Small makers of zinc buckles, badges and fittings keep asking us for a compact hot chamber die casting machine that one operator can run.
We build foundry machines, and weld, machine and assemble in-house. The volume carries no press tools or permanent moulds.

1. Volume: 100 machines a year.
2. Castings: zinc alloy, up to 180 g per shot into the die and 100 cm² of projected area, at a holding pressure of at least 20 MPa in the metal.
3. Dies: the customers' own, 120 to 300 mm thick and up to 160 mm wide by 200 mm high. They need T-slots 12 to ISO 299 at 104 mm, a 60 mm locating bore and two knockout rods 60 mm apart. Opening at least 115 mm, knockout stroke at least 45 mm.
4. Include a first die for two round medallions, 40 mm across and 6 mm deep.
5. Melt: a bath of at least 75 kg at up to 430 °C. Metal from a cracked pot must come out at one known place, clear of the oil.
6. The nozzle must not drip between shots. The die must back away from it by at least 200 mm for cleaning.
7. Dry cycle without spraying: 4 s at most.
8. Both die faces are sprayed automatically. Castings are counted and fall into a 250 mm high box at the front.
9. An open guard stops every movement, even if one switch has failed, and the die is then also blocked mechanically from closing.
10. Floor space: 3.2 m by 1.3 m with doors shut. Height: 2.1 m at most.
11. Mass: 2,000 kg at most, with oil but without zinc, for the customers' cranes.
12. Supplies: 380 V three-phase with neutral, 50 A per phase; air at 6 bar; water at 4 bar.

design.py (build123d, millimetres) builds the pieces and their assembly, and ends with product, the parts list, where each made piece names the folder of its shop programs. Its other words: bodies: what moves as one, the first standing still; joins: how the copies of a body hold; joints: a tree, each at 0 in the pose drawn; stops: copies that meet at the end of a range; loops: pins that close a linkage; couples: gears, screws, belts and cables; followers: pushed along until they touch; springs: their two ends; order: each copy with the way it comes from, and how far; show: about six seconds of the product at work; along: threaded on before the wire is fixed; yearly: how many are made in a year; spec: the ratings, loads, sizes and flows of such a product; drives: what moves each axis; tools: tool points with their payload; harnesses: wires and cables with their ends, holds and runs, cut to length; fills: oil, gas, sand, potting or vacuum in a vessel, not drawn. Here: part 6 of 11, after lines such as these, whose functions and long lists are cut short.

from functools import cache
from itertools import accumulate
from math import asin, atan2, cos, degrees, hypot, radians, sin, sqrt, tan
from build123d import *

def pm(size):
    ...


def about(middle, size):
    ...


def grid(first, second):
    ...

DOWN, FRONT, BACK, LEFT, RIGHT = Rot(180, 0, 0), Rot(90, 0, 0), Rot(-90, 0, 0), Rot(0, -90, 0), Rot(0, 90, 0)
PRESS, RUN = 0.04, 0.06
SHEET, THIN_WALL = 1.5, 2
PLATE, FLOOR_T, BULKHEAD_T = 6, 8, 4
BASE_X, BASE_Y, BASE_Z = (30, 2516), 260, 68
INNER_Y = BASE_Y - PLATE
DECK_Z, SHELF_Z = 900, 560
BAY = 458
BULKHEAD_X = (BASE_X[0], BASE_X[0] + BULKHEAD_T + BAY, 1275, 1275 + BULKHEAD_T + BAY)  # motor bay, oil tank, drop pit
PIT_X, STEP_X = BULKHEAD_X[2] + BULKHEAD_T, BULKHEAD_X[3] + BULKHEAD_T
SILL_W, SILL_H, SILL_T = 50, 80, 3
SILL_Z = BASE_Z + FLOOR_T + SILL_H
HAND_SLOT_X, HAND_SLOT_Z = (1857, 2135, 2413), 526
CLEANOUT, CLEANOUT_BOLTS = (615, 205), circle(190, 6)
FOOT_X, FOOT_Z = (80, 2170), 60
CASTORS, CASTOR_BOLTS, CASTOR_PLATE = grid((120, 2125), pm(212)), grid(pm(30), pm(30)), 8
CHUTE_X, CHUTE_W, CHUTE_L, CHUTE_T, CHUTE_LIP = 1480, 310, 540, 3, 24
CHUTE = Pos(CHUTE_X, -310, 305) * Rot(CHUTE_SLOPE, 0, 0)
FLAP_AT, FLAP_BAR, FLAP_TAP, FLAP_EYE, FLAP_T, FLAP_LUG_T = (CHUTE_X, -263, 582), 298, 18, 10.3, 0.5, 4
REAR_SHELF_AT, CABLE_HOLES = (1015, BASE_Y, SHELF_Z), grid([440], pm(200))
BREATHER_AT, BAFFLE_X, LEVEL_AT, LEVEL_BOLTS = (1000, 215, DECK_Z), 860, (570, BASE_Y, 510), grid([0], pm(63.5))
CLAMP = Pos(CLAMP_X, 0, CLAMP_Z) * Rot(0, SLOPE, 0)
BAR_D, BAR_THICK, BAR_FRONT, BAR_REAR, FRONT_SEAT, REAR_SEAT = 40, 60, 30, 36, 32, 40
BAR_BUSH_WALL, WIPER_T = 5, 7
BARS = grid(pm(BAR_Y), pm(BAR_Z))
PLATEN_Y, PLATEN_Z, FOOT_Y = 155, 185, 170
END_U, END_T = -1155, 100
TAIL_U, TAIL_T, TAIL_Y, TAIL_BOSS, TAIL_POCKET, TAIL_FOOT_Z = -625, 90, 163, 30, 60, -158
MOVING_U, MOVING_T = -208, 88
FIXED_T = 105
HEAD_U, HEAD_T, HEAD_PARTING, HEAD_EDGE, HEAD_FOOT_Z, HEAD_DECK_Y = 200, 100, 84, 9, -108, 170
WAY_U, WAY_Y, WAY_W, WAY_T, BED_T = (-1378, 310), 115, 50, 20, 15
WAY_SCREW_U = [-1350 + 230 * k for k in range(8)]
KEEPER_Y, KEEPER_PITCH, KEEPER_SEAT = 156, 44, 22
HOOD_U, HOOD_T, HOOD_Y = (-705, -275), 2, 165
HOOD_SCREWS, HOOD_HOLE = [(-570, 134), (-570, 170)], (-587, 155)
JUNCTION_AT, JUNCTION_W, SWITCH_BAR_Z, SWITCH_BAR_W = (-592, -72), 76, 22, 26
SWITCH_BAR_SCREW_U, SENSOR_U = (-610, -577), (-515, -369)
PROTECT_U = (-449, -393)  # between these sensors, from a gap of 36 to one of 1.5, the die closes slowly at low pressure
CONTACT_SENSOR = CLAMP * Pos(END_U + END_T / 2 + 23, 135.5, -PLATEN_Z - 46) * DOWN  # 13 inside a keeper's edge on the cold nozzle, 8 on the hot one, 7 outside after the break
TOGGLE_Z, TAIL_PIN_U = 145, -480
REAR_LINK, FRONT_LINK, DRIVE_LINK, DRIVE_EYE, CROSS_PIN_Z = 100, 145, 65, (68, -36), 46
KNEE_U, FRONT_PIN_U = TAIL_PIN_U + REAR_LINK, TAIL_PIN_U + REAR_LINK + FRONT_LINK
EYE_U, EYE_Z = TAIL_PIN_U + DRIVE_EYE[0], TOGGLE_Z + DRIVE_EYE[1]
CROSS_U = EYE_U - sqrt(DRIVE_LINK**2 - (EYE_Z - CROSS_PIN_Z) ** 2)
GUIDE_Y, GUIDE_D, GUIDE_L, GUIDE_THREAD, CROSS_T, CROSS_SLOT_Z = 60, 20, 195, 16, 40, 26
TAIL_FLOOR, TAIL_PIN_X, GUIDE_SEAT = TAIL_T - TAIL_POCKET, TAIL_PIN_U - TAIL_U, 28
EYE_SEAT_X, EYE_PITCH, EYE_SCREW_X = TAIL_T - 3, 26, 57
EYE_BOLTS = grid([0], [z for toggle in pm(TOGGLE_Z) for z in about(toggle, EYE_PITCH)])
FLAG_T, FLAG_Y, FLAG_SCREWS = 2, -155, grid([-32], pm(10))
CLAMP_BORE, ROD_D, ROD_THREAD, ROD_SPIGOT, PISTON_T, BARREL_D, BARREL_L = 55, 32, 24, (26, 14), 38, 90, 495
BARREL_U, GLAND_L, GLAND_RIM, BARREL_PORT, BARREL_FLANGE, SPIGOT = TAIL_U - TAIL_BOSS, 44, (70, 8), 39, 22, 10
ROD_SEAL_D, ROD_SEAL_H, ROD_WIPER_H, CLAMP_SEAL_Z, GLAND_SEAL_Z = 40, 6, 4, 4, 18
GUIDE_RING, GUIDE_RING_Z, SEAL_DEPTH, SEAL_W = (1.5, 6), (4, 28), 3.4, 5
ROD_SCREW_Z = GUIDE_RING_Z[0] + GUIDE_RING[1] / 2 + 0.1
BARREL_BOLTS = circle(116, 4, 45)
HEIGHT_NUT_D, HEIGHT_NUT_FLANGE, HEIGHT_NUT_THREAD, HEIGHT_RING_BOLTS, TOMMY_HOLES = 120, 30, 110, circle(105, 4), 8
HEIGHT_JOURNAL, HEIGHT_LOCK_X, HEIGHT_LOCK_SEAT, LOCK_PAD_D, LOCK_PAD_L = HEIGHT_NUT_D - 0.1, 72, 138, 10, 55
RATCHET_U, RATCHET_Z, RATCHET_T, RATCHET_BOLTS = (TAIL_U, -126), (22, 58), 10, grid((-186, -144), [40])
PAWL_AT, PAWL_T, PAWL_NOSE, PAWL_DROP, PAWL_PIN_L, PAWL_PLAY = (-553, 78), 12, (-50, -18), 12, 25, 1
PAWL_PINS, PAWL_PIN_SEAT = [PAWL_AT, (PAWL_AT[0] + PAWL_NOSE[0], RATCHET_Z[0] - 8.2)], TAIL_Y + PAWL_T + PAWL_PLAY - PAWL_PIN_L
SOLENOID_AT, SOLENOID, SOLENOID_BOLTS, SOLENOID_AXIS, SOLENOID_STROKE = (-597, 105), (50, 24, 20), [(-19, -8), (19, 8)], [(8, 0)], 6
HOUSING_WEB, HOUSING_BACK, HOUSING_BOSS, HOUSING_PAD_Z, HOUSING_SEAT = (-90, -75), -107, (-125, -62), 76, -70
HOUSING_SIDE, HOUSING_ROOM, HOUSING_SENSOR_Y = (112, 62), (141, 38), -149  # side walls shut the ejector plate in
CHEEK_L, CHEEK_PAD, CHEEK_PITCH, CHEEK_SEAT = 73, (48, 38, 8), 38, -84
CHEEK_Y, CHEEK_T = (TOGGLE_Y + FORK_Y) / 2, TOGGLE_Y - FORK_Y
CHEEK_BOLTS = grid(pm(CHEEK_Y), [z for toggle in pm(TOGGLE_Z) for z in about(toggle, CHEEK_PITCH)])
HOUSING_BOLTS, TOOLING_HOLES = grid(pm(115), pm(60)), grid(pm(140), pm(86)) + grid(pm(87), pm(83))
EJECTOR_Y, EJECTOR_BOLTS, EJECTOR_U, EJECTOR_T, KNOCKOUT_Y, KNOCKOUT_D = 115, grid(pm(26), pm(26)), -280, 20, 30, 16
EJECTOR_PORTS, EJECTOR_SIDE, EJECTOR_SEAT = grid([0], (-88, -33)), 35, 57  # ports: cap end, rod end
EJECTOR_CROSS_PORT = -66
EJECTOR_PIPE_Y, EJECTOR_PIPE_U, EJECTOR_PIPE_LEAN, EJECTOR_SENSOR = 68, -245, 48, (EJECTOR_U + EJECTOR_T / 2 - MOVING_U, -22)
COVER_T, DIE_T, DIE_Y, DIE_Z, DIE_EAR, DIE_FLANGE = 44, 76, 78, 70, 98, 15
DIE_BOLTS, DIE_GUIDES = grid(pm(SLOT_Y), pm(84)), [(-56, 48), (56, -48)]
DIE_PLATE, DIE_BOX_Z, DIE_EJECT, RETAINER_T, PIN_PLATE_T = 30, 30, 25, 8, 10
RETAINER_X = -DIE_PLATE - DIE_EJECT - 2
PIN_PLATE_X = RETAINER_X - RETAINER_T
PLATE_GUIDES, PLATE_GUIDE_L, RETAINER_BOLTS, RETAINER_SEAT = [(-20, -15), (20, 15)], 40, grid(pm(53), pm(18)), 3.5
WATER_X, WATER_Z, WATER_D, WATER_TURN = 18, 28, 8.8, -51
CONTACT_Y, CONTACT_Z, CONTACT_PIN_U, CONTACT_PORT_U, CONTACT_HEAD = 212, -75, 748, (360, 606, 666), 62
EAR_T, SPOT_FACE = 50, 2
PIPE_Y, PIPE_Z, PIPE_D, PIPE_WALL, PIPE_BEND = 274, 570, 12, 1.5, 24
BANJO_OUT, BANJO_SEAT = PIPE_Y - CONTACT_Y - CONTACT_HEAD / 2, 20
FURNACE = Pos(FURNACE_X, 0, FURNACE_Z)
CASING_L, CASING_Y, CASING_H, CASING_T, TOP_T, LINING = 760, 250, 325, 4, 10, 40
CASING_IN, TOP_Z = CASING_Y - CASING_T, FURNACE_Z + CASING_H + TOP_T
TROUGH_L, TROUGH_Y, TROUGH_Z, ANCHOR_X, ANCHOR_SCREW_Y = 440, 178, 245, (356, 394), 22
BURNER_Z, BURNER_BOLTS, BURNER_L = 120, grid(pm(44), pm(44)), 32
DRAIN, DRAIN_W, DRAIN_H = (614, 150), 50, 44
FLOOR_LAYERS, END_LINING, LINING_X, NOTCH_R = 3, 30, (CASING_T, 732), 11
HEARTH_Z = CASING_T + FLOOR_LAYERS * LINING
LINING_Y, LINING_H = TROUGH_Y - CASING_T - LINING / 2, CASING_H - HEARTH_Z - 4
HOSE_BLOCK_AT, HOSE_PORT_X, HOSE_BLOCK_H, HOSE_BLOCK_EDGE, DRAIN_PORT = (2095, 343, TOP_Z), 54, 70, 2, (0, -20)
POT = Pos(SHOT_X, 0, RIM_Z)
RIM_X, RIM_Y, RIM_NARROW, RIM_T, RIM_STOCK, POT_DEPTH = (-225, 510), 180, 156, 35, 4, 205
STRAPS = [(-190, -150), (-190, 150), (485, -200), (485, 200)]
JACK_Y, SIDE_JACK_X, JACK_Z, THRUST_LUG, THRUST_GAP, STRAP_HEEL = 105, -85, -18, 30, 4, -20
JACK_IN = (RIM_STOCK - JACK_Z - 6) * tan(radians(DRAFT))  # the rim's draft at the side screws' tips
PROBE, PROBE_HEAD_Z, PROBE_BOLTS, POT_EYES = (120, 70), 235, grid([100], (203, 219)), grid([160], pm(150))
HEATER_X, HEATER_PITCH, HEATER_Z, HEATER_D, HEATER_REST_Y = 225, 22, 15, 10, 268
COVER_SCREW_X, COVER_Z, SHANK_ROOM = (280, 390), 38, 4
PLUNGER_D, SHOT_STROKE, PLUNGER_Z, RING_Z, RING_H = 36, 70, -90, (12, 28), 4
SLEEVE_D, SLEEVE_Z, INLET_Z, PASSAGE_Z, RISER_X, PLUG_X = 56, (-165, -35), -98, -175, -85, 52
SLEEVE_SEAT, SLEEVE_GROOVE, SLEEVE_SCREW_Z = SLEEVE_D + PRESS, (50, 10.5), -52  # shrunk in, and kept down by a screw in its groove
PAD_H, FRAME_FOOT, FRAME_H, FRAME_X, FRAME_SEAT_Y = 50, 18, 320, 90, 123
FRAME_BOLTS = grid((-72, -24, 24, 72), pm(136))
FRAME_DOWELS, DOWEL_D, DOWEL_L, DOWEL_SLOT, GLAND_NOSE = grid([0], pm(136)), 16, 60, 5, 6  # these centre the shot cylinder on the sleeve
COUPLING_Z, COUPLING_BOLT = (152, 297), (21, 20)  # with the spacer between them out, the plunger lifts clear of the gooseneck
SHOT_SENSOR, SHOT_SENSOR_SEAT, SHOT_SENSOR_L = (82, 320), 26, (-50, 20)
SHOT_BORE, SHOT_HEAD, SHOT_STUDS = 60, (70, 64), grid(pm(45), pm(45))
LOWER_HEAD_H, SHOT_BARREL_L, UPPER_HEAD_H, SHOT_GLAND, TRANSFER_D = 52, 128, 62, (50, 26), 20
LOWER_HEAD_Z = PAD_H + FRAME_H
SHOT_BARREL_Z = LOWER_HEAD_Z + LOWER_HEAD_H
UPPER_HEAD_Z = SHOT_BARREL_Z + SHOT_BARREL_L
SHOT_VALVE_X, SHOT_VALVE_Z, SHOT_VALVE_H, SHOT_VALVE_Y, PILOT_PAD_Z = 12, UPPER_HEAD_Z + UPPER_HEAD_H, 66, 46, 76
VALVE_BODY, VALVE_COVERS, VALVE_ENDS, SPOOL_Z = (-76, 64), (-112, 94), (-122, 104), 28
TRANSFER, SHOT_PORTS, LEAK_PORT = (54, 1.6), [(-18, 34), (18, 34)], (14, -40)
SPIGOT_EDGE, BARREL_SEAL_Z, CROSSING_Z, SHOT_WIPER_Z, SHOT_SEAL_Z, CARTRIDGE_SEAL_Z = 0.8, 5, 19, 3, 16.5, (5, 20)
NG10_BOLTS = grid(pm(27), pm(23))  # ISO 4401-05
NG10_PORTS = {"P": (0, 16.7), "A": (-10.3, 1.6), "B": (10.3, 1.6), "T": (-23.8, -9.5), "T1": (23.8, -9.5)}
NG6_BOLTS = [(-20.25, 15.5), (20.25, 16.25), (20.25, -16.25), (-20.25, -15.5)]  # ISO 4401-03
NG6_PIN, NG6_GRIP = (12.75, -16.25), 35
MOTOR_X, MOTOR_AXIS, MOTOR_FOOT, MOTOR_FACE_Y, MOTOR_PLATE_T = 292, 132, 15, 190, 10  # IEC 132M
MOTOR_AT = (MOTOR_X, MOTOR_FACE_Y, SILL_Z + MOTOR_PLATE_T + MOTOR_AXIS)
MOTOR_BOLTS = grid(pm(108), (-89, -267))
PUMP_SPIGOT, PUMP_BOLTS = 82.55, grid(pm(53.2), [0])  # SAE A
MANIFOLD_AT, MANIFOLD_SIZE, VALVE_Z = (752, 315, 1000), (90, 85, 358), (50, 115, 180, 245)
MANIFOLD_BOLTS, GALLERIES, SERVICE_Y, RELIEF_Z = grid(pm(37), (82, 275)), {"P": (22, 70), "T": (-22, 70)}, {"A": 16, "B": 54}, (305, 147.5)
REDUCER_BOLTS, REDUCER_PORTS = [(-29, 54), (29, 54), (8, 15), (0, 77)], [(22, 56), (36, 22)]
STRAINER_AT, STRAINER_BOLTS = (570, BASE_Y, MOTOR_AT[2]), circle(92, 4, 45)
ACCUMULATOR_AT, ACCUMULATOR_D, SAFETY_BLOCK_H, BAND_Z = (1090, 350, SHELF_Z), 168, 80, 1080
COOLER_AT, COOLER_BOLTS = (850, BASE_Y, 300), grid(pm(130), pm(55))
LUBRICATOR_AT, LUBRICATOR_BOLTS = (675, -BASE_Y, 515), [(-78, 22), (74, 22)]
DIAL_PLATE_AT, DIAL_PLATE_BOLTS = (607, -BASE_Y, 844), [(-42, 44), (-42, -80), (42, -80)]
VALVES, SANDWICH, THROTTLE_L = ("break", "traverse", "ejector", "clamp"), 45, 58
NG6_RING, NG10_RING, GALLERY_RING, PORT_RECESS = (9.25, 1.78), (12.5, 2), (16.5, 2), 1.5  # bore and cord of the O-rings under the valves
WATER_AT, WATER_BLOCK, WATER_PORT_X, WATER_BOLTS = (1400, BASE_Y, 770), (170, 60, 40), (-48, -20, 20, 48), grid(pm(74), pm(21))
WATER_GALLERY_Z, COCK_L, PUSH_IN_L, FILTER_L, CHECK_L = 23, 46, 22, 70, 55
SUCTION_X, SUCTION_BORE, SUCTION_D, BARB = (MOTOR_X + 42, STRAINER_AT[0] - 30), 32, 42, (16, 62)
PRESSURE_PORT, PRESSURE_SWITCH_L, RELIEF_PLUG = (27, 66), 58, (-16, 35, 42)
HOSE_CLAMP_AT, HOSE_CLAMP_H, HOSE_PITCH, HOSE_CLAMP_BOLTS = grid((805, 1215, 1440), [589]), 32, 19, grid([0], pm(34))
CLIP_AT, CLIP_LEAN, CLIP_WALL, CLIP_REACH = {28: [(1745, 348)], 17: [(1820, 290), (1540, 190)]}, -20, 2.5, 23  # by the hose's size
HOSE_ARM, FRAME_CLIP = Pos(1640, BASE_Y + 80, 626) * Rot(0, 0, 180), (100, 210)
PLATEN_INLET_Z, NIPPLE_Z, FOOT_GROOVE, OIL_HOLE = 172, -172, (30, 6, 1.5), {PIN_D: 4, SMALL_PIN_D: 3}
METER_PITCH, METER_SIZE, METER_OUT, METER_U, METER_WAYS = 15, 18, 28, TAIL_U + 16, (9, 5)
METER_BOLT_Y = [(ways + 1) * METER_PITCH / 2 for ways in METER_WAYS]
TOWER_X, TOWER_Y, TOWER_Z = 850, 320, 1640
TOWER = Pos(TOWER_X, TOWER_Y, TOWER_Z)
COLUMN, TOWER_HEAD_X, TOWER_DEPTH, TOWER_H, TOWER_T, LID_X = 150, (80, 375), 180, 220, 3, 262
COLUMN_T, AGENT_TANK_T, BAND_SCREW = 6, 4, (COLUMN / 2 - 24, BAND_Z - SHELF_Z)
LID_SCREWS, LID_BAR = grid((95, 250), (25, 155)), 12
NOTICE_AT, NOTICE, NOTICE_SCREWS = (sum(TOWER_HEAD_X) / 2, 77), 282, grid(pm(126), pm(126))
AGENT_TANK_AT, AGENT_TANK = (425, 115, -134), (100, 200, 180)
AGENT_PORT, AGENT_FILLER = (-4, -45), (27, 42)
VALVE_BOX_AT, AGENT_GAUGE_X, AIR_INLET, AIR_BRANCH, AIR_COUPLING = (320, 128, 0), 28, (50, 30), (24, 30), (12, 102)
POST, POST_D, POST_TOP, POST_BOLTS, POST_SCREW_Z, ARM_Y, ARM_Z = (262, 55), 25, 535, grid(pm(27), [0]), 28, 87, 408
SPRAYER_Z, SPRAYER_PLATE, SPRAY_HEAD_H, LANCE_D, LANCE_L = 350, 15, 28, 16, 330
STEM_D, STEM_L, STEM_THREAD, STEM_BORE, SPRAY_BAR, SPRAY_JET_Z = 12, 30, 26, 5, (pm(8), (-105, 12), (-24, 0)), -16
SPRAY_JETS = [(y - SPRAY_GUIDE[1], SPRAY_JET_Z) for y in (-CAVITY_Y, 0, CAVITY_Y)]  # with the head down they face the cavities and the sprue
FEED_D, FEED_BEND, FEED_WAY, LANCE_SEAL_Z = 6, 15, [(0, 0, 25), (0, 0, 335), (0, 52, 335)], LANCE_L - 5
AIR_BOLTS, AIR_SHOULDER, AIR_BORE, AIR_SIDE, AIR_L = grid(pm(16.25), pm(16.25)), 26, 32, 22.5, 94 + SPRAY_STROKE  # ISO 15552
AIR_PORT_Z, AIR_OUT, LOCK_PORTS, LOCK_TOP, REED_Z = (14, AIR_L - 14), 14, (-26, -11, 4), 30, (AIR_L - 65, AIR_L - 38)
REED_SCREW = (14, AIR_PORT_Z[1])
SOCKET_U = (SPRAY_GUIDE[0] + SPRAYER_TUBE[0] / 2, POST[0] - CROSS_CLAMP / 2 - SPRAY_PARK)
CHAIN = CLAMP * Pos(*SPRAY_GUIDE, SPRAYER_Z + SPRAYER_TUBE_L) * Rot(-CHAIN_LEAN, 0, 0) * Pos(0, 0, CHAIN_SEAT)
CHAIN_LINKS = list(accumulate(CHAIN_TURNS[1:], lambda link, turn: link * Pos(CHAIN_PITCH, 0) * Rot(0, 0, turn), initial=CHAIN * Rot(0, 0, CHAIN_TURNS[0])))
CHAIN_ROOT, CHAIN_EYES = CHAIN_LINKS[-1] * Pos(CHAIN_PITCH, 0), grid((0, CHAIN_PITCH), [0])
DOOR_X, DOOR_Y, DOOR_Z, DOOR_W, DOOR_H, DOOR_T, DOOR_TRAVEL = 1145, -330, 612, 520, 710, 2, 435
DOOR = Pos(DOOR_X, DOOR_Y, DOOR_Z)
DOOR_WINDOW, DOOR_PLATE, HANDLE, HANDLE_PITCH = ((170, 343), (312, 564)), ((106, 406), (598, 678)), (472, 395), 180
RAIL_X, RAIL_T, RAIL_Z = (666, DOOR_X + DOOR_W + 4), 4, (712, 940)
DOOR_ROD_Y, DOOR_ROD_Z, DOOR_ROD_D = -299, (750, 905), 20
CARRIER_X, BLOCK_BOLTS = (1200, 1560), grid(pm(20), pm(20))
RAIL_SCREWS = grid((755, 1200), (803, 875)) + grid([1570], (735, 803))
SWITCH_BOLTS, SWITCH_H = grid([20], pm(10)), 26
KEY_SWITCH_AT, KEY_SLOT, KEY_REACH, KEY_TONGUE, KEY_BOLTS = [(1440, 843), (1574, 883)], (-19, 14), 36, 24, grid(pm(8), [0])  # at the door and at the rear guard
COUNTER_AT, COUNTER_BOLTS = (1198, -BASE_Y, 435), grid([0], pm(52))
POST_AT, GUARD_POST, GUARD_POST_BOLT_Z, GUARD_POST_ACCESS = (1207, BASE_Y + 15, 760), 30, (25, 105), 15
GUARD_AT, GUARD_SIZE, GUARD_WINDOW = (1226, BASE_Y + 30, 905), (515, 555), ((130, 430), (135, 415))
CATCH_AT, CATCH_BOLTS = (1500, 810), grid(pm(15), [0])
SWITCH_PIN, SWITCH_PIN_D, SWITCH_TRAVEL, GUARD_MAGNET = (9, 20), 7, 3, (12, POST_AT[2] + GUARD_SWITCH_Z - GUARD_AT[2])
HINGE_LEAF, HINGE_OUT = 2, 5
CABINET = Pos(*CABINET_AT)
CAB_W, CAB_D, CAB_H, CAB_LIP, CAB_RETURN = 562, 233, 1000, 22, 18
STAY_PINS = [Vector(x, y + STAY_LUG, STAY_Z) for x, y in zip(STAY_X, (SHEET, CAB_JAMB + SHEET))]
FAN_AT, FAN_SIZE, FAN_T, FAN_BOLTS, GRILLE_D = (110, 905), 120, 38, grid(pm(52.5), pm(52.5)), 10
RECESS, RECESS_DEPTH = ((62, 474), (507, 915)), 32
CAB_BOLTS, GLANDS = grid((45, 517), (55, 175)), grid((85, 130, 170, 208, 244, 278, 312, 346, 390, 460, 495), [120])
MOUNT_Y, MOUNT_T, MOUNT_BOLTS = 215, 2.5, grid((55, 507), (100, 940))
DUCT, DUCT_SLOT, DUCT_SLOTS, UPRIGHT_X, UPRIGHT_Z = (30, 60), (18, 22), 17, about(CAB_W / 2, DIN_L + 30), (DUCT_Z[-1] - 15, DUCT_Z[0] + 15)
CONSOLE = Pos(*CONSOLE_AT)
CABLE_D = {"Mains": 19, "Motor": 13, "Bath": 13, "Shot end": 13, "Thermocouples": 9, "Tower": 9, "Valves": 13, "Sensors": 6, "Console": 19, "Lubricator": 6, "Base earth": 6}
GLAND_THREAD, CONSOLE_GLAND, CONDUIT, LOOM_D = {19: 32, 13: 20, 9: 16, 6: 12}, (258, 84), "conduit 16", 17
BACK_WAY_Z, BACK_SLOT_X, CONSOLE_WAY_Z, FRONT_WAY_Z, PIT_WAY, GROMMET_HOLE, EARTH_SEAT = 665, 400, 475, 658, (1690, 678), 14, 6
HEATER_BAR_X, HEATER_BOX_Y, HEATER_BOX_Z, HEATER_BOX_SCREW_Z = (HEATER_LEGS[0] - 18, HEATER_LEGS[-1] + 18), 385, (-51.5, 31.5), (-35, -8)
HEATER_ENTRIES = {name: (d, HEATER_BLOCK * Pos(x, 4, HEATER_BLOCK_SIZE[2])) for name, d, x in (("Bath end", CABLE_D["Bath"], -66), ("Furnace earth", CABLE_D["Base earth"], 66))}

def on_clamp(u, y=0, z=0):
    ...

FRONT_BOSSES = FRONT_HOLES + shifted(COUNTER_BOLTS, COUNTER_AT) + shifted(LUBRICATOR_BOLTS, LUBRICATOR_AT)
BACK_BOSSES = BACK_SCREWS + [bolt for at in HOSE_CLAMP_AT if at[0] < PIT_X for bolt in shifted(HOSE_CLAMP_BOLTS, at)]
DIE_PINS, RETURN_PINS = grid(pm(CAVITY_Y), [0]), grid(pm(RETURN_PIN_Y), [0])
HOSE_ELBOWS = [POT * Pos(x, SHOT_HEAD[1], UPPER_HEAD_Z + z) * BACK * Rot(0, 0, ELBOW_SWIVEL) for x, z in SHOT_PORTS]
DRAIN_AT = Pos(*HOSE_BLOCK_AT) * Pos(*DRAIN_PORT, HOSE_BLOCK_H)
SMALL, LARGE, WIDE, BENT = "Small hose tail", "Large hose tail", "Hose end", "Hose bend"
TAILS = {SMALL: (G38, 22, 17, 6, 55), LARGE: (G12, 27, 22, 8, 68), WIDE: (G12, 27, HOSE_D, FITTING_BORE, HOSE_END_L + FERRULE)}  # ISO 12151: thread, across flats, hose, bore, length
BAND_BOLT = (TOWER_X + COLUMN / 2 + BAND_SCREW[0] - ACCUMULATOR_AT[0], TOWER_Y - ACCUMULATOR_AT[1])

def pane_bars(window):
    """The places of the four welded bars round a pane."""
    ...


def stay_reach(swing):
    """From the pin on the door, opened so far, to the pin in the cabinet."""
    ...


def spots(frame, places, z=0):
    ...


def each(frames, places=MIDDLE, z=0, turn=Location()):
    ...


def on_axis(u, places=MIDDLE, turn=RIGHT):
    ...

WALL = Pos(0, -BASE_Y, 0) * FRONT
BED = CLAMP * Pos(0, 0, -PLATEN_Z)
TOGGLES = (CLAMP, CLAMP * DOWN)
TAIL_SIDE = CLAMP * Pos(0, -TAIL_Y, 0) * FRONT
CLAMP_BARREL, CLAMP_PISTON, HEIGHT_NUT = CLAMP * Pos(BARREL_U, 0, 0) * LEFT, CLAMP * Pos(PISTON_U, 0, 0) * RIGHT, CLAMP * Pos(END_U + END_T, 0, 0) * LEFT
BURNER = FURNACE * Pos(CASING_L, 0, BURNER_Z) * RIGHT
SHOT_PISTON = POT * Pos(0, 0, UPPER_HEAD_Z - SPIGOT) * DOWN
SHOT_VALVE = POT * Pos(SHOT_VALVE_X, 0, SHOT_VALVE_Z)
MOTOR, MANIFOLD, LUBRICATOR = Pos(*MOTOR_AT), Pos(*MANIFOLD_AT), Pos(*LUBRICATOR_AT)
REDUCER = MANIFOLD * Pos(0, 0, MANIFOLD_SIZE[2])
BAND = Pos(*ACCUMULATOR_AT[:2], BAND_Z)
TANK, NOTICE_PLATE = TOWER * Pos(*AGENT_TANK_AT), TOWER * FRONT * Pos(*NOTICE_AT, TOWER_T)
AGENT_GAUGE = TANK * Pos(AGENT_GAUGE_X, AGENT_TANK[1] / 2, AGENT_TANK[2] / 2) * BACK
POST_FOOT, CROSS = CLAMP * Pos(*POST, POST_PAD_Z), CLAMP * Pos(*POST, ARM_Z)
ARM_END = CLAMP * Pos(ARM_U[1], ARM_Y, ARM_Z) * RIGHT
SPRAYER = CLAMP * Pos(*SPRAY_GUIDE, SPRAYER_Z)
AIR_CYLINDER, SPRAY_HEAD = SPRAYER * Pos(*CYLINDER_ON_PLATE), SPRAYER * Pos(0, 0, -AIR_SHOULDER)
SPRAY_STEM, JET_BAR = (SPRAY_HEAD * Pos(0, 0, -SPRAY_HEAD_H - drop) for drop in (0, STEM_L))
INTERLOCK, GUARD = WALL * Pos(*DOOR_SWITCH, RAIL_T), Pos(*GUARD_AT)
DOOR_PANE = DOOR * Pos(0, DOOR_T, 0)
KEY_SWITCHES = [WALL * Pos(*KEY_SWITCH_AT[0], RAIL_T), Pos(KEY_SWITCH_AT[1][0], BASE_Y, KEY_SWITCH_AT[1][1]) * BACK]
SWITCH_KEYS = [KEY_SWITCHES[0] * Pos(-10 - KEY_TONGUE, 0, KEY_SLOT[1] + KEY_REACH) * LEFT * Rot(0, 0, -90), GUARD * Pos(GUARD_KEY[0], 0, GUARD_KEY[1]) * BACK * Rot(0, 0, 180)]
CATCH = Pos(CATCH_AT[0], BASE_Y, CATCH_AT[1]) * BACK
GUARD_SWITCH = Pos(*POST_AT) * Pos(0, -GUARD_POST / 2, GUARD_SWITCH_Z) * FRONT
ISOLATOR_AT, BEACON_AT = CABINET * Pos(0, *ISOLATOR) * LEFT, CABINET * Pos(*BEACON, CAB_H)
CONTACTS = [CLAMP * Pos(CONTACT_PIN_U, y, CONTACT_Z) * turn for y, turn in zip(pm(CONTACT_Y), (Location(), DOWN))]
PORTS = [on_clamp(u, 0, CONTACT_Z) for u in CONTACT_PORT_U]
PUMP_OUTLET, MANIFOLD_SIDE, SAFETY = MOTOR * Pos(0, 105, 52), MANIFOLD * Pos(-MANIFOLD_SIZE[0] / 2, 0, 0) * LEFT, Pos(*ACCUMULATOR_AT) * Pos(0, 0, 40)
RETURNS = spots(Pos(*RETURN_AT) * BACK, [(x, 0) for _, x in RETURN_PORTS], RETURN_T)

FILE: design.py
EJECTORS = on_axis(MOVING_U + HOUSING_WEB[0], grid(pm(EJECTOR_Y), [0]))
SHOT_GLAND_AT, TRANSFER_AT = POT * Pos(0, 0, LOWER_HEAD_Z), POT * Pos(*TRANSFER, SHOT_BARREL_Z - SPIGOT)
STATIONS = spots(MANIFOLD * FRONT, grid([0], VALVE_Z))
PILOT_CHECK, PILOT_VALVE = STATIONS[VALVES.index("traverse")], SHOT_VALVE * Pos(0, 0, PILOT_PAD_Z)
SPOOLS = [at * Pos(0, 0, SANDWICH * (at is PILOT_CHECK)) for at in STATIONS]
COOLER_IN, RETURN_FILTER = (Pos(*COOLER_AT) * Pos(x, 120, 0) * BACK * Rot(0, 0, 180) for x in pm(160))
PUMP_CHECK, MANIFOLD_OUT = each([MANIFOLD], GALLERIES.values(), turn=DOWN)
RETURN_CHECK = RETURNS[2]  # keeps the tank's oil back while the filter is off
WATER, DIE, FLAG = Pos(*WATER_AT) * BACK, CLAMP * Pos(-COVER_T, 0, 0), CLAMP * Pos(CROSS_U + CROSS_T / 2, 0, 0)
WATER_COCK, WATER_RETURN = (WATER * Pos(0, 0, WATER_GALLERY_Z) * turn * Pos(0, 0, WATER_BLOCK[0] / 2) for turn in (LEFT, RIGHT))
METERING_BARS = each(TOGGLES, [(METER_U, 0)], PLATEN_Z)
EJECTOR_PIPES = [side * Pos(MOVING_U + HOUSING_WEB[0] + EJECTOR_CROSS_PORT, 0, EJECTOR_SIDE + BANJO_OUT) for side in TOGGLES]
HEIGHT_LOCK, PAWL, PAWL_SOLENOID = CLAMP * Pos(END_U + HEIGHT_LOCK_X, 0, 0) * BACK, CLAMP * Pos(PAWL_AT[0], TAIL_Y + PAWL_PLAY / 2, PAWL_AT[1]), CLAMP * Pos(SOLENOID_AT[0], TAIL_Y, SOLENOID_AT[1])
RELIEF, LOW_RELIEF = spots(MANIFOLD_SIDE, grid(RELIEF_Z, [GALLERIES["P"][1]]))
PRESSURE_SWITCH = Pos(*ACCUMULATOR_AT) * Pos(52, *PRESSURE_PORT) * RIGHT
SUCTION = [Pos(x, MOTOR_FACE_Y + 105, MOTOR_AT[2]) * turn for x, turn in zip(SUCTION_X, (RIGHT, LEFT))]
STAY, FAN = CABINET * Plane(STAY_PINS[0], x_dir=stay_reach(0)).location, CABINET * Pos(SHEET, *FAN_AT) * RIGHT

# Holds for cables, which cross a bridge along its x axis and leave a stud that way
UPRIGHT = Rot(0, 0, 90)
TIE_BRIDGES = {
    **{f"back {k}": Pos(x, BASE_Y, BACK_WAY_Z) * BACK for k, x in enumerate((520, 770, 1250, 1500))},
    **{f"column {k}": Pos(TOWER_X + COLUMN / 2, TOWER_Y + COLUMN, z) * BACK * UPRIGHT for k, z in enumerate((820, 1200))},
    **{f"console {k}": WALL * Pos(x, CONSOLE_WAY_Z) for k, x in enumerate((870, 1090))},
    "front": WALL * Pos(1350, FRONT_WAY_Z),
    "bed": Pos(CABLE_HOLES[0][0], -WAY_Y - BED_T / 2, 1030) * FRONT * UPRIGHT,
    "furnace": Pos(2160, CASING_Y, BACK_WAY_Z) * BACK,
    "cabinet": CABINET * Pos(SHEET, 70, 150) * RIGHT,
    "door": CABINET * Pos(80, SHEET, 420) * BACK * UPRIGHT,
    "column side": Pos(TOWER_X, TOWER_Y + 100, 700) * LEFT * UPRIGHT,
    "tower head": TOWER * Pos(160, 0, 130) * BACK * UPRIGHT,
    "manifold": MANIFOLD * Pos(23, MANIFOLD_SIZE[1] + 8, 40) * BACK * UPRIGHT,
    "tower skirt": TOWER * Pos(300, 0, -130) * BACK,
    "rear deck": Pos(330, 185, DECK_Z),
    "interlock": WALL * Pos(1570, FRONT_WAY_Z),
    "ejector": Pos(640, 170, DECK_Z),
}
BRIDGE_HOSTS = [*["Base back"] * 4, *["Tower column"] * 2, *["Base front"] * 3, "Bed side-1", "Furnace shell", "Cabinet shell", "Cabinet door",
                "Tower column", "Tower head", "Manifold bracket", "Tower head", "Deck", "Base front", "Deck"]
EARTH_STUDS = [
    ("Cabinet shell", CABINET * Pos(SHEET, MOUNT_Y - DUCT[1] / 2, 150) * RIGHT * Rot(0, 0, 180)),
    ("Cabinet door", CABINET * Pos(150, SHEET, 390) * BACK * Rot(0, 0, -90)),
    ("Base front", WALL * Pos(520, 470) * UPRIGHT),
    ("Console tray", CONSOLE * Pos(20, 84, SHEET)),
    ("Furnace shell", Pos(2370, CASING_Y, 820) * BACK * Rot(0, 0, -90)),
]
GLAND_AT = {name: (f"Gland M{GLAND_THREAD[d]}", CABINET * Pos(*place) * DOWN) for (name, d), place in zip(CABLE_D.items(), GLANDS)}
GLAND_AT["Console end"] = (GLAND_AT["Console"][0], CONSOLE * Pos(*CONSOLE_GLAND) * DOWN)
GLAND_AT |= {name: (f"Gland M{GLAND_THREAD[d]}", at * Pos(0, 0, HEATER_BOX_Y - at.position.Y)) for name, (d, at) in HEATER_ENTRIES.items()}

# Oil ports: the fitting, its body and its place
SERVICE_PORTS = {f"{valve} {name}": MANIFOLD_SIDE * Pos(z, y) for valve, z in zip(VALVES, VALVE_Z) for name, y in SERVICE_Y.items() if (valve, name) != ("break", "A")}
OIL = {
    "pump out": (LARGE, "frame", PUMP_OUTLET),
    "manifold P": (LARGE, "frame", PUMP_CHECK * Pos(0, 0, CHECK_L)),
    "manifold T": (LARGE, "frame", MANIFOLD_OUT),
    **{name: (SMALL, "frame", at * Pos(0, 0, THROTTLE_L)) for name, at in SERVICE_PORTS.items()},
    **{f"reducer {name}": (SMALL, "frame", REDUCER * Pos(-36, *place) * LEFT) for name, place in zip(("out", "drain"), REDUCER_PORTS)},
    **{f"accumulator {name}": (SMALL, "frame", SAFETY * Pos(x, 42, 0) * BACK) for name, x in zip(("in", "dump"), pm(34))},
    "accumulator out": (WIDE, "frame", SAFETY * Pos(52, 0, 0) * RIGHT),
    **{f"shot {name}": (fitting, "frame", Pos(*HOSE_BLOCK_AT) * Pos(*place) * DOWN) for name, fitting, place in (("T", WIDE, (-HOSE_PORT_X, 0)), ("drain", SMALL, DRAIN_PORT), ("P", WIDE, (HOSE_PORT_X, 0)))},
    "cooler in": (LARGE, "frame", COOLER_IN),
    "filter out": (LARGE, "frame", RETURN_FILTER * Pos(0, 0, FILTER_L)),
    **{f"tank {k + 1}": (fitting, "frame", RETURNS[k] * Pos(0, 0, CHECK_L * (RETURNS[k] is RETURN_CHECK)) * Rot(0, 0, 0 if k else 180)) for k, fitting in enumerate((BENT, SMALL, LARGE, WIDE, BENT))},
    "barrel end": (SMALL, "tail", CLAMP_BARREL * Pos(0, 0, BARREL_L)),
    "barrel side": (SMALL, "tail", CLAMP_BARREL * Pos(0, BARREL_D / 2 - 2, BARREL_PORT) * BACK),
    **{f"tee {k}": (BENT, "frame", Pos(port.X, PIPE_Y + 24, PIPE_Z) * BACK * Rot(0, 0, turn)) for k, (port, turn) in enumerate(zip(PORTS, (180, 160, 135)), 1)},
    **{f"ejector feed {name}": (BENT, "platen", EJECTORS[1] * Pos(x, EJECTOR_SIDE, z) * BACK * Rot(0, 0, turn)) for name, (x, z), turn in zip("AB", EJECTOR_PORTS, (-45, -66))},
}

AT = {
    **{fitting: [at for name, _, at in OIL.values() if name == fitting] for fitting in (*TAILS, BENT)},
    "Suction hose tail": SUCTION,
    "Check valve": [PUMP_CHECK, RETURN_CHECK],
    "Throttle check": list(SERVICE_PORTS.values()),
    "Suction clip": each(SUCTION, z=sum(BARB) / 2),
    "Hose clamp": [Pos(x, BASE_Y, z) * BACK for x, z in HOSE_CLAMP_AT],
    **{f"Hose clip {d}": [Pos(x, BASE_Y, z) * BACK * Rot(0, 0, CLIP_LEAN) for x, z in places] for d, places in CLIP_AT.items()},
    "Bulkhead": [Pos(x, 0, BASE_Z + FLOOR_T) for x in BULKHEAD_X if x != BULKHEAD_X[2]],
    "Sill": [Pos(x, y, z - SILL_H / 2) for x, z in ((BULKHEAD_X[0] + BULKHEAD_T, SILL_Z), (PIT_X, SILL_Z), (PIT_X, DECK_Z)) for y in pm(INNER_Y - SILL_W / 2)],
    "Bed side": [Pos(0, y, DECK_Z) for y in pm(WAY_Y)],
    "Anchor foot": [Pos(x, y, FOOT_Z) * Rot(0, 0, turn) for y, turn in zip(pm(BASE_Y), (0, 180)) for x in FOOT_X],
    "Castor": [Pos(*at, BASE_Z) * Rot(0, 0, swivel) for at, swivel in zip(CASTORS, (90, -90, 0, 0))],
    "Blind boss": [Pos(x, -INNER_Y, z) * BACK for x, z in FRONT_BOSSES] + [Pos(x, INNER_Y, z) * FRONT for x, z in BACK_BOSSES],
    "Cleanout screw": spots(WALL * Pos(*CLEANOUT), CLEANOUT_BOLTS, PLATE + 2),
    "Cross bar": spots(CHUTE, grid([PIT_X + BAY / 2 - CHUTE_X], (95, 500))) + [FURNACE * Pos(CASING_L - CASING_T, 0, CASING_H - 20) * RIGHT * Rot(0, 0, 90)],
    "Flap lug": spots(Pos(*FLAP_AT), grid(pm((FLAP_BAR + FLAP_LUG_T + 1) / 2), [0])),
    "Flap pivot": [Pos(*FLAP_AT) * turn * Pos(0, 0, FLAP_BAR / 2) for turn in (LEFT, RIGHT)],
    "Dial plate screw": spots(Pos(*DIAL_PLATE_AT) * FRONT, DIAL_PLATE_BOLTS, RAIL_T),
    "Fitting screw": spots(Pos(*COUNTER_AT) * FRONT, COUNTER_BOLTS, 3) + spots(CATCH, CATCH_BOLTS, 1.8) + spots(BEACON_AT * DOWN, grid(pm(25), [0]), SHEET)
    + [AIR_CYLINDER * Pos(REED_SCREW[0], AIR_SIDE + 2, REED_SCREW[1]) * BACK],
    "Slideway": spots(BED, grid([0], pm(WAY_Y))),
    "Slideway screw": spots(BED, grid(WAY_SCREW_U, pm(WAY_Y)), -10),
    "Keeper": [BED * Pos(u, 0, 0) * Rot(0, 0, turn) * Pos(0, KEEPER_Y, 0) for u in (END_U + END_T / 2, HEAD_U + HEAD_T / 2, TAIL_U + TAIL_T / 2) for turn in (180, 0)],
    "Tie bar": on_axis(0, BARS),
    "Bar spacer": on_axis(FIXED_T, BARS),
    "End nut": on_axis(END_U, BARS, LEFT),
    "Bar set screw": [CLAMP * Pos(END_U + END_T / 2, y, z) * (BACK if y > 0 else FRONT) * Pos(0, 0, (REAR_SEAT - RUN) / 2 + 12) for y, z in BARS],
    "Tail bush": on_axis(TAIL_U + WIPER_T, BARS),
    "Tail wiper": on_axis(TAIL_U, BARS, LEFT) + on_axis(TAIL_U + TAIL_T, BARS),
    "Platen bush": on_axis(MOVING_U + WIPER_T, BARS),
    "Platen wiper": on_axis(MOVING_U, BARS, LEFT) + on_axis(MOVING_U + MOVING_T, BARS),
    "Housing screw": on_axis(MOVING_U + HOUSING_SEAT, HOUSING_BOLTS, LEFT),
    "Toggle eye": each(TOGGLES, [(TAIL_PIN_U, 0)], TOGGLE_Z),
    "Eye screw": on_axis(TAIL_U + EYE_SCREW_X, EYE_BOLTS, LEFT),
    "Fork cheek": each(TOGGLES, grid([FRONT_PIN_U], pm(CHEEK_Y)), TOGGLE_Z),
    "Cheek screw": on_axis(MOVING_U + CHEEK_SEAT, CHEEK_BOLTS, LEFT),
    "Rear link": each(TOGGLES, grid([TAIL_PIN_U], pm(CHEEK_Y)), TOGGLE_Z),
    "Front link": each(TOGGLES, [(KNEE_U, 0)], TOGGLE_Z),

    "Drive link": each(TOGGLES, [(CROSS_U, 0)], CROSS_PIN_Z, Rot(0, -degrees(atan2(EYE_Z - CROSS_PIN_Z, EYE_U - CROSS_U)), 0)),
    "Toggle pin": each(TOGGLES, grid((TAIL_PIN_U, KNEE_U, FRONT_PIN_U), [0]), TOGGLE_Z, FRONT),
    "Rod screw": [CLAMP * Pos(CROSS_U, 0, ROD_THREAD / 2 + 10), *[at * Pos(ROD_THREAD / 2 + 10, 0, ROD_SCREW_Z) * RIGHT for at in (CLAMP_PISTON, SHOT_PISTON)]],
    "Drive pin": [toggle * Pos(u, 0, z) * FRONT for toggle in TOGGLES for u, z in ((EYE_U, EYE_Z), (CROSS_U, CROSS_PIN_Z))],
    "Guide rod": on_axis(TAIL_U + TAIL_FLOOR, grid(pm(GUIDE_Y), [0])),
    "Guide bush": on_axis(CROSS_U - CROSS_T / 2, grid(pm(GUIDE_Y), [0])),
    "Barrel screw": spots(CLAMP_BARREL, BARREL_BOLTS, 22),
    "Height ring screw": spots(HEIGHT_NUT, HEIGHT_RING_BOLTS, END_T + 8.2),
    "Flag screw": on_axis(CROSS_U + CROSS_T / 2 + FLAG_T, FLAG_SCREWS),
    "Rod seal": [CLAMP_BARREL * Pos(0, 0, CLAMP_SEAL_Z), SHOT_GLAND_AT * Pos(0, 0, SHOT_SEAL_Z)],
    "Rod wiper": [CLAMP_BARREL * Pos(0, 0, 3 - GLAND_RIM[1] + ROD_WIPER_H) * DOWN, SHOT_GLAND_AT * Pos(0, 0, SHOT_WIPER_Z)],
    "Spigot seal": [at * Pos(0, 0, PISTON_T - ROD_SPIGOT[1] / 2) for at in (CLAMP_PISTON, SHOT_PISTON)],
    "Gland seal": [CLAMP_BARREL * Pos(0, 0, GLAND_SEAL_Z)],
    "Clamp guide ring": [CLAMP_PISTON * Pos(0, 0, z) for z in GUIDE_RING_Z],
    "Shot guide ring": [SHOT_PISTON * Pos(0, 0, z) for z in GUIDE_RING_Z],
    "Cartridge seal": [SHOT_GLAND_AT * Pos(0, 0, z) for z in CARTRIDGE_SEAL_Z],
    "Transfer seal": [TRANSFER_AT * Pos(0, 0, z) for z in (SPIGOT / 2, SHOT_BARREL_L + 1.5 * SPIGOT)],
    "Die plug": [DIE * Pos(x, WATER_TURN, -DIE_Z) * DOWN for x in pm(-WATER_X)],
    "Die connector": [DIE * Pos(x, DIE_Y, z) * BACK * Rot(0, 0, 68) for x, z in grid(pm(-WATER_X), pm(WATER_Z))],
    "Water connector": each([WATER], grid(WATER_PORT_X, [0]), turn=DOWN * Rot(0, 0, -90)),
    "Water block screw": spots(WATER, WATER_BOLTS, WATER_BLOCK[2]),
    "Water nipple": [WATER_COCK * Pos(0, 0, COCK_L), WATER_RETURN, *[Pos(*COOLER_AT) * Pos(220, 60, z) * RIGHT for z in pm(24)]],
    "Metering screw": [at * Pos(0, y, METER_SIZE) for at, bolt in zip(METERING_BARS, METER_BOLT_Y) for y in pm(bolt)],
    "Grease nipple": [CLAMP * Pos(u, 0, NIPPLE_Z) * turn * Pos(0, 0, FOOT_Y) for u in (END_U + END_T / 2, HEAD_U + HEAD_T / 2) for turn in (FRONT, BACK)],
    "Ejector cylinder": EJECTORS,
    "Ejector pipe": EJECTOR_PIPES,
    "Blanking plug": [EJECTORS[0] * Pos(x, EJECTOR_SIDE, z) * BACK for x, z in EJECTOR_PORTS] + [MANIFOLD_SIDE * Pos(VALVE_Z[0], SERVICE_Y["A"])],
    "Ejector rod": on_axis(EJECTOR_U, grid(pm(EJECTOR_Y), [0])),
    "Ejector plate screw": on_axis(EJECTOR_U + 7, grid(pm(EJECTOR_Y), [0])),
    "Knockout rod": on_axis(EJECTOR_U + EJECTOR_T, grid(pm(KNOCKOUT_Y), [0])),
    "Ejector pin": on_axis(PIN_PLATE_X - COVER_T, DIE_PINS),
    "Return pin": on_axis(PIN_PLATE_X - COVER_T, RETURN_PINS),
    "Return spring": on_axis(RETAINER_X - COVER_T, RETURN_PINS),
    "Retainer screw": on_axis(PIN_PLATE_X - RETAINER_SEAT - COVER_T, RETAINER_BOLTS, LEFT),
    "Plate guide": on_axis(-DIE_PLATE - COVER_T, PLATE_GUIDES, LEFT),
    "Die guide pin": on_axis(-COVER_T, DIE_GUIDES),
    "T-nut": on_axis(12, DIE_BOLTS, LEFT) + on_axis(-COVER_T - DIE_T - 12, DIE_BOLTS),
    "Hood screw": [CLAMP * Pos(u, y, z) * turn for y, turn in zip(pm(HOOD_Y), (FRONT, BACK)) for u, z in HOOD_SCREWS],
    "Switch bar screw": spots(TAIL_SIDE, grid(SWITCH_BAR_SCREW_U, [SWITCH_BAR_Z]), PLATE),
    "Clamp sensor": spots(TAIL_SIDE, grid(SENSOR_U, [SWITCH_BAR_Z]), PLATE) + [CLAMP * Pos(MOVING_U, HOUSING_SENSOR_Y, 0) * FRONT * Pos(*EJECTOR_SENSOR), CONTACT_SENSOR]
    + spots(TAIL_SIDE, grid(PROTECT_U, [SWITCH_BAR_Z]), PLATE),
    "Height lock screw": [HEIGHT_LOCK * Pos(0, 0, HEIGHT_JOURNAL / 2 + LOCK_PAD_L + 50)],
    "Height lock nut": [HEIGHT_LOCK * Pos(0, 0, HEIGHT_LOCK_SEAT)],
    "Ratchet screw": [CLAMP * Pos(u, PLATEN_Y + 2 * RATCHET_T, z) * BACK for u, z in RATCHET_BOLTS],
    "Pawl pin": [CLAMP * Pos(u, PAWL_PIN_SEAT, z) * BACK for u, z in PAWL_PINS],
    "Solenoid screw": [PAWL_SOLENOID * Pos(u, SOLENOID[2], z) * BACK for u, z in SOLENOID_BOLTS],
    "Junction screw": spots(TAIL_SIDE * Pos(*JUNCTION_AT), grid([0], pm(64)), 3),
    "Contact cylinder": CONTACTS,
    "Contact rod": on_axis(HEAD_U + HEAD_T, grid(pm(CONTACT_Y), [CONTACT_Z])),
    "Contact nut": on_axis(HEAD_U + HEAD_T - EAR_T + SPOT_FACE, grid(pm(CONTACT_Y), [CONTACT_Z]), LEFT),
    "Anchor pin": each(CONTACTS, [(0, 26)], turn=FRONT),
    "Anchor screw": [Pos(on_clamp(CONTACT_PIN_U, y, CONTACT_Z)) * RIGHT * Pos(0, 0, 18) for y in pm(CONTACT_Y + ANCHOR_SCREW_Y)],
    "Banjo": [Pos(port) * Rot(0, 0, turn) * FRONT * Pos(0, 0, CONTACT_Y + CONTACT_HEAD / 2) for turn in (0, 180) for port in PORTS] + [DRAIN_AT * Rot(0, 0, -90)],
    "Pipe tee": [Pos(port.X, PIPE_Y, PIPE_Z) for port in PORTS],
    "Trough": [FURNACE * Pos((TROUGH_L + CASING_T) / 2, 0, TROUGH_Z) * Rot(0, 0, turn) for turn in (0, 180)],
    "Trough end": spots(FURNACE, grid([TROUGH_L], pm((CASING_IN + TROUGH_Y - CASING_T) / 2)), TROUGH_Z),
    "Cylinder anchor": spots(FURNACE, grid([ANCHOR_X[0]], pm(CONTACT_Y)), TROUGH_Z),
    "Furnace foot": [Pos(x, 0, SHELF_Z) for x in HAND_SLOT_X[::2]],
    "Floor lining": [FURNACE * Pos(0, 0, CASING_T + k * LINING) for k in range(FLOOR_LAYERS)],
    "Side lining": [FURNACE * Pos(0, -LINING_Y, HEARTH_Z), FURNACE * Pos(0, LINING_Y, HEARTH_Z + LINING_H) * Rot(180, 0, 0)],
    "End lining": spots(FURNACE, grid((LINING_X[0], LINING_X[1] - END_LINING), [0]), HEARTH_Z),
    "Burner screw": spots(BURNER, BURNER_BOLTS, BURNER_L + PLATE),
    "Drain cheek": spots(FURNACE, grid(about(DRAIN[0], 68), [-CASING_Y]), DRAIN[1]),
    "Corner tab": [FURNACE * Pos(CASING_L, -CASING_Y - CASING_T / 2, z) for z in (52, 240)],
    "Thrust lug": spots(POT, grid([RIM_X[1] + THRUST_GAP], pm(JACK_Y)), JACK_Z),
    "Jack lug": [POT * Pos(SIDE_JACK_X, 0, JACK_Z) * Rot(0, 0, turn) * Pos(RIM_NARROW + 14, 0, 0) for turn in pm(90)],
    "End jack screw": each([POT], grid([RIM_X[1] + 50], pm(JACK_Y)), JACK_Z, RIGHT),
    "Jack nut": each([POT], grid([RIM_X[1] + THRUST_GAP + THRUST_LUG], pm(JACK_Y)), JACK_Z, RIGHT),
    "Side jack screw": [POT * Pos(SIDE_JACK_X, 0, JACK_Z) * turn * Pos(0, 0, RIM_NARROW + 25 - JACK_IN) for turn in (FRONT, BACK)],
    "Pot strap": [POT * Pos(x, y) * Rot(0, 0, 180 * (y > 0)) for x, y in STRAPS],
    "Heater cover screw": spots(POT, grid(COVER_SCREW_X, [HEATER_REST_Y]), COVER_Z + SHEET),
    "Heater box screw": [POT * Pos(x, HEATER_REST_Y, z) * turn * Pos(0, 0, SHEET) for x, turn in zip(HEATER_BAR_X, (LEFT, RIGHT)) for z in HEATER_BOX_SCREW_Z],
    "Cable clip": [POT * Pos(-FRAME_X, *FRAME_CLIP) * LEFT * Rot(0, 0, 180)],
    "Probe holder screw": [POT * Pos(FRAME_X, *bolt) * RIGHT * Pos(0, 0, THIN_WALL) for bolt in PROBE_BOLTS],
    "Sleeve screw": [POT * Pos(SLEEVE_GROOVE[0] / 2 + 12, 0, SLEEVE_SCREW_Z) * RIGHT],
    "Passage plug": [POT * Pos(PLUG_X, 0, PASSAGE_Z) * RIGHT, POT * Pos(RISER_X, 0, PAD_H)],
    "Plunger ring": [POT * Pos(0, 0, PLUNGER_Z + z) * Rot(0, 0, turn) for z, turn in zip(RING_Z, (0, 180))],
    "Coupling half": [POT * Pos(0, 0, z) * Rot(0, 0, turn) for z in COUPLING_Z for turn in pm(90)],
    "Frame screw": spots(POT, FRAME_BOLTS, PAD_H + FRAME_FOOT),
    "Frame dowel": spots(POT, FRAME_DOWELS, PAD_H + FRAME_FOOT - 2 - DOWEL_L),
    "Shot sensor": [POT * Pos(0, *SHOT_SENSOR) * BACK],
    "Shot stud": spots(POT, SHOT_STUDS, SHOT_VALVE_Z - 3),
    "Stud nut": spots(POT, SHOT_STUDS, SHOT_BARREL_Z) + spots(POT, SHOT_STUDS, SHOT_VALVE_Z - 17),
    "Barrel seal": [POT * Pos(0, 0, z) for z in (SHOT_BARREL_Z + BARREL_SEAL_Z, UPPER_HEAD_Z - BARREL_SEAL_Z)],
    "Port plug": [POT * Pos(SHOT_HEAD[0], TRANSFER[1], z) * RIGHT for z in (SHOT_BARREL_Z - CROSSING_Z, UPPER_HEAD_Z + CROSSING_Z)] + [RETURNS[5], TANK * Pos(0, 0, -PLATE) * DOWN],
    "Shot valve screw": spots(SHOT_VALVE, NG10_BOLTS, 40),
    "Pilot valve screw": spots(PILOT_VALVE, NG6_BOLTS, NG6_GRIP),
    "Speed knob": [SHOT_VALVE * Pos(x, 0, SPOOL_Z) * turn for x, turn in zip(VALVE_ENDS, (LEFT, RIGHT))],
    "Hose block screw": spots(Pos(*HOSE_BLOCK_AT), grid(pm(27), [18]), HOSE_BLOCK_H - 10),
    "Hose elbow": HOSE_ELBOWS,
    "Motor bolt": spots(MOTOR, MOTOR_BOLTS, MOTOR_FOOT - MOTOR_AXIS),
    "Pump screw": spots(MOTOR * BACK, PUMP_BOLTS, 12),
    "Strainer screw": spots(Pos(*STRAINER_AT) * BACK, STRAINER_BOLTS, 10),
    "Manifold screw": each([MANIFOLD * FRONT], MANIFOLD_BOLTS, -MANIFOLD_SIZE[1] - 8, DOWN),
    "Float valve": SPOOLS[:2],
    "Direction valve": SPOOLS[2:],
    "Direction valve screw": each([at for at in STATIONS if at is not PILOT_CHECK], NG6_BOLTS, NG6_GRIP),
    "Stack screw": spots(PILOT_CHECK, NG6_BOLTS, SANDWICH + NG6_GRIP),
    "Shot port seal": spots(SHOT_VALVE, NG10_PORTS.values(), PORT_RECESS / 2),
    "Gallery seal": spots(REDUCER, GALLERIES.values(), PORT_RECESS / 2),
    "Reducer screw": spots(REDUCER, REDUCER_BOLTS, 40),
    "Safety block screw": spots(Pos(*ACCUMULATOR_AT) * DOWN, grid(pm(40), [0]), PLATE),
    "Band screw": [BAND * Pos(*BAND_BOLT) * FRONT * Pos(0, 0, 4)],
    "Back wall screw": spots(Pos(*COOLER_AT) * BACK, COOLER_BOLTS, 6) + [Pos(*POST_AT) * Pos(0, THIN_WALL - GUARD_POST / 2, z) * BACK for z in GUARD_POST_BOLT_Z],
    "Lubricator screw": spots(LUBRICATOR * FRONT, LUBRICATOR_BOLTS, 4),
    "Lid bar": spots(TOWER, [(x, 0) for x, _ in LID_SCREWS[::2]], TOWER_H),
    "Notice screw": spots(NOTICE_PLATE, NOTICE_SCREWS, 1),
    "Lid screw": spots(TOWER, LID_SCREWS, TOWER_H + 2),
    "Valve box screw": each([TOWER * Pos(*VALVE_BOX_AT)], grid(pm(25), [15]), -PLATE, DOWN),
    "Breather": [Pos(*BREATHER_AT) * Pos(0, 0, 20), TANK * Pos(*AGENT_FILLER, AGENT_TANK[2] + PLATE)],
    "Level gauge": [Pos(*LEVEL_AT) * BACK, AGENT_GAUGE],
    "Gauge pad": [Pos(*LEVEL_AT) * FRONT * Pos(0, 0, PLATE), AGENT_GAUGE * DOWN * Pos(0, 0, AGENT_TANK_T)],
    **{name: [AIR_CYLINDER * Pos(0, AIR_SIDE, z) * BACK * Rot(0, 0, turn)] for name, z, turn in zip(("Air lock valve", "Air elbow"), AIR_PORT_Z, (0, 180))},
    "Feed elbow": [SPRAYER * Pos(*FEED_WAY[2]) * BACK * Pos(0, 0, -10) * Rot(0, 0, -75)],
    "Chain pivot": [CHAIN_ROOT, CHAIN],
    "Inner chain link": CHAIN_LINKS[::2],
    "Outer chain link": CHAIN_LINKS[1::2],
    "Post foot screw": spots(POST_FOOT, POST_BOLTS, 12),
    "Post screw": [at * FRONT * Pos(0, 0, POST_D / 2 + 25) for at in (POST_FOOT * Pos(0, 0, POST_SCREW_Z), CROSS * Pos(0, 0, -12), CROSS * Pos(0, 0, 12))],
    "Arm screw": spots(CLAMP, grid((POST[0], SOCKET_U[0] + 20), [ARM_Y]), ARM_Z + POST_D / 2 + 25),
    "Arm end screw": [ARM_END * Pos(0, 0, 4)],
    "Air cylinder screw": spots(AIR_CYLINDER * DOWN, AIR_BOLTS, SPRAYER_PLATE),
    "Spray head nut": [AIR_CYLINDER * DOWN * Pos(0, 0, AIR_SHOULDER + 10)],
    "Stem nut": [SPRAY_STEM * DOWN],
    "Spray jet": [JET_BAR * Pos(x, *jet) * turn for x, turn in zip(SPRAY_BAR[0], (LEFT, RIGHT)) for jet in SPRAY_JETS],
    "Spray head plug": [JET_BAR * Pos(0, SPRAY_BAR[1][0], SPRAY_JET_Z) * FRONT],
    "Rail screw": spots(WALL, RAIL_SCREWS, RAIL_T),
    "Door rod": [Pos(RAIL_X[0] + RAIL_T, DOOR_ROD_Y, z) * RIGHT for z in DOOR_ROD_Z],
    "Door rod screw": [Pos(x, DOOR_ROD_Y, z) * turn for x, turn in zip(RAIL_X, (LEFT, RIGHT)) for z in DOOR_ROD_Z],
    "Door carrier": [Pos(x, DOOR_Y + DOOR_T, DOOR_ROD_Z[0]) for x in CARRIER_X],
    "Door block": [Pos(x, DOOR_ROD_Y, z) for x, z in grid(CARRIER_X, DOOR_ROD_Z)],
    "Handle screw": [DOOR * Pos(HANDLE[0], DOOR_T, z) * BACK for z in about(HANDLE[1], HANDLE_PITCH)],
    "Door switch screw": each([INTERLOCK, *KEY_SWITCHES], SWITCH_BOLTS, SWITCH_H),
    "Pane bar": [DOOR_PANE * bar for bar in pane_bars(DOOR_WINDOW)] + [GUARD * bar for bar in pane_bars(GUARD_WINDOW)],
    "Key switch": KEY_SWITCHES,
    "Switch key": SWITCH_KEYS,
    "Door key screw": spots(SWITCH_KEYS[0], KEY_BOLTS, THIN_WALL),
    "Guard key screw": spots(SWITCH_KEYS[1], KEY_BOLTS, THIN_WALL),
    "Magnet screw": [GUARD * Pos(GUARD_MAGNET[0], 0, GUARD_MAGNET[1]) * BACK],
    "Guard switch screw": spots(GUARD_SWITCH, grid([0], pm(39)), 4),
    "Hinge fixed": [GUARD * Pos(-HINGE_LEAF, HINGE_OUT, z) * DOWN for z in (90, GUARD_SIZE[1] - 90)]
    + [CABINET * Pos(x + HINGE_LEAF, -HINGE_OUT, z) for x, z in grid([CAB_LIP], (160, 860)) + grid([RECESS[0][0]], (570, 850))],
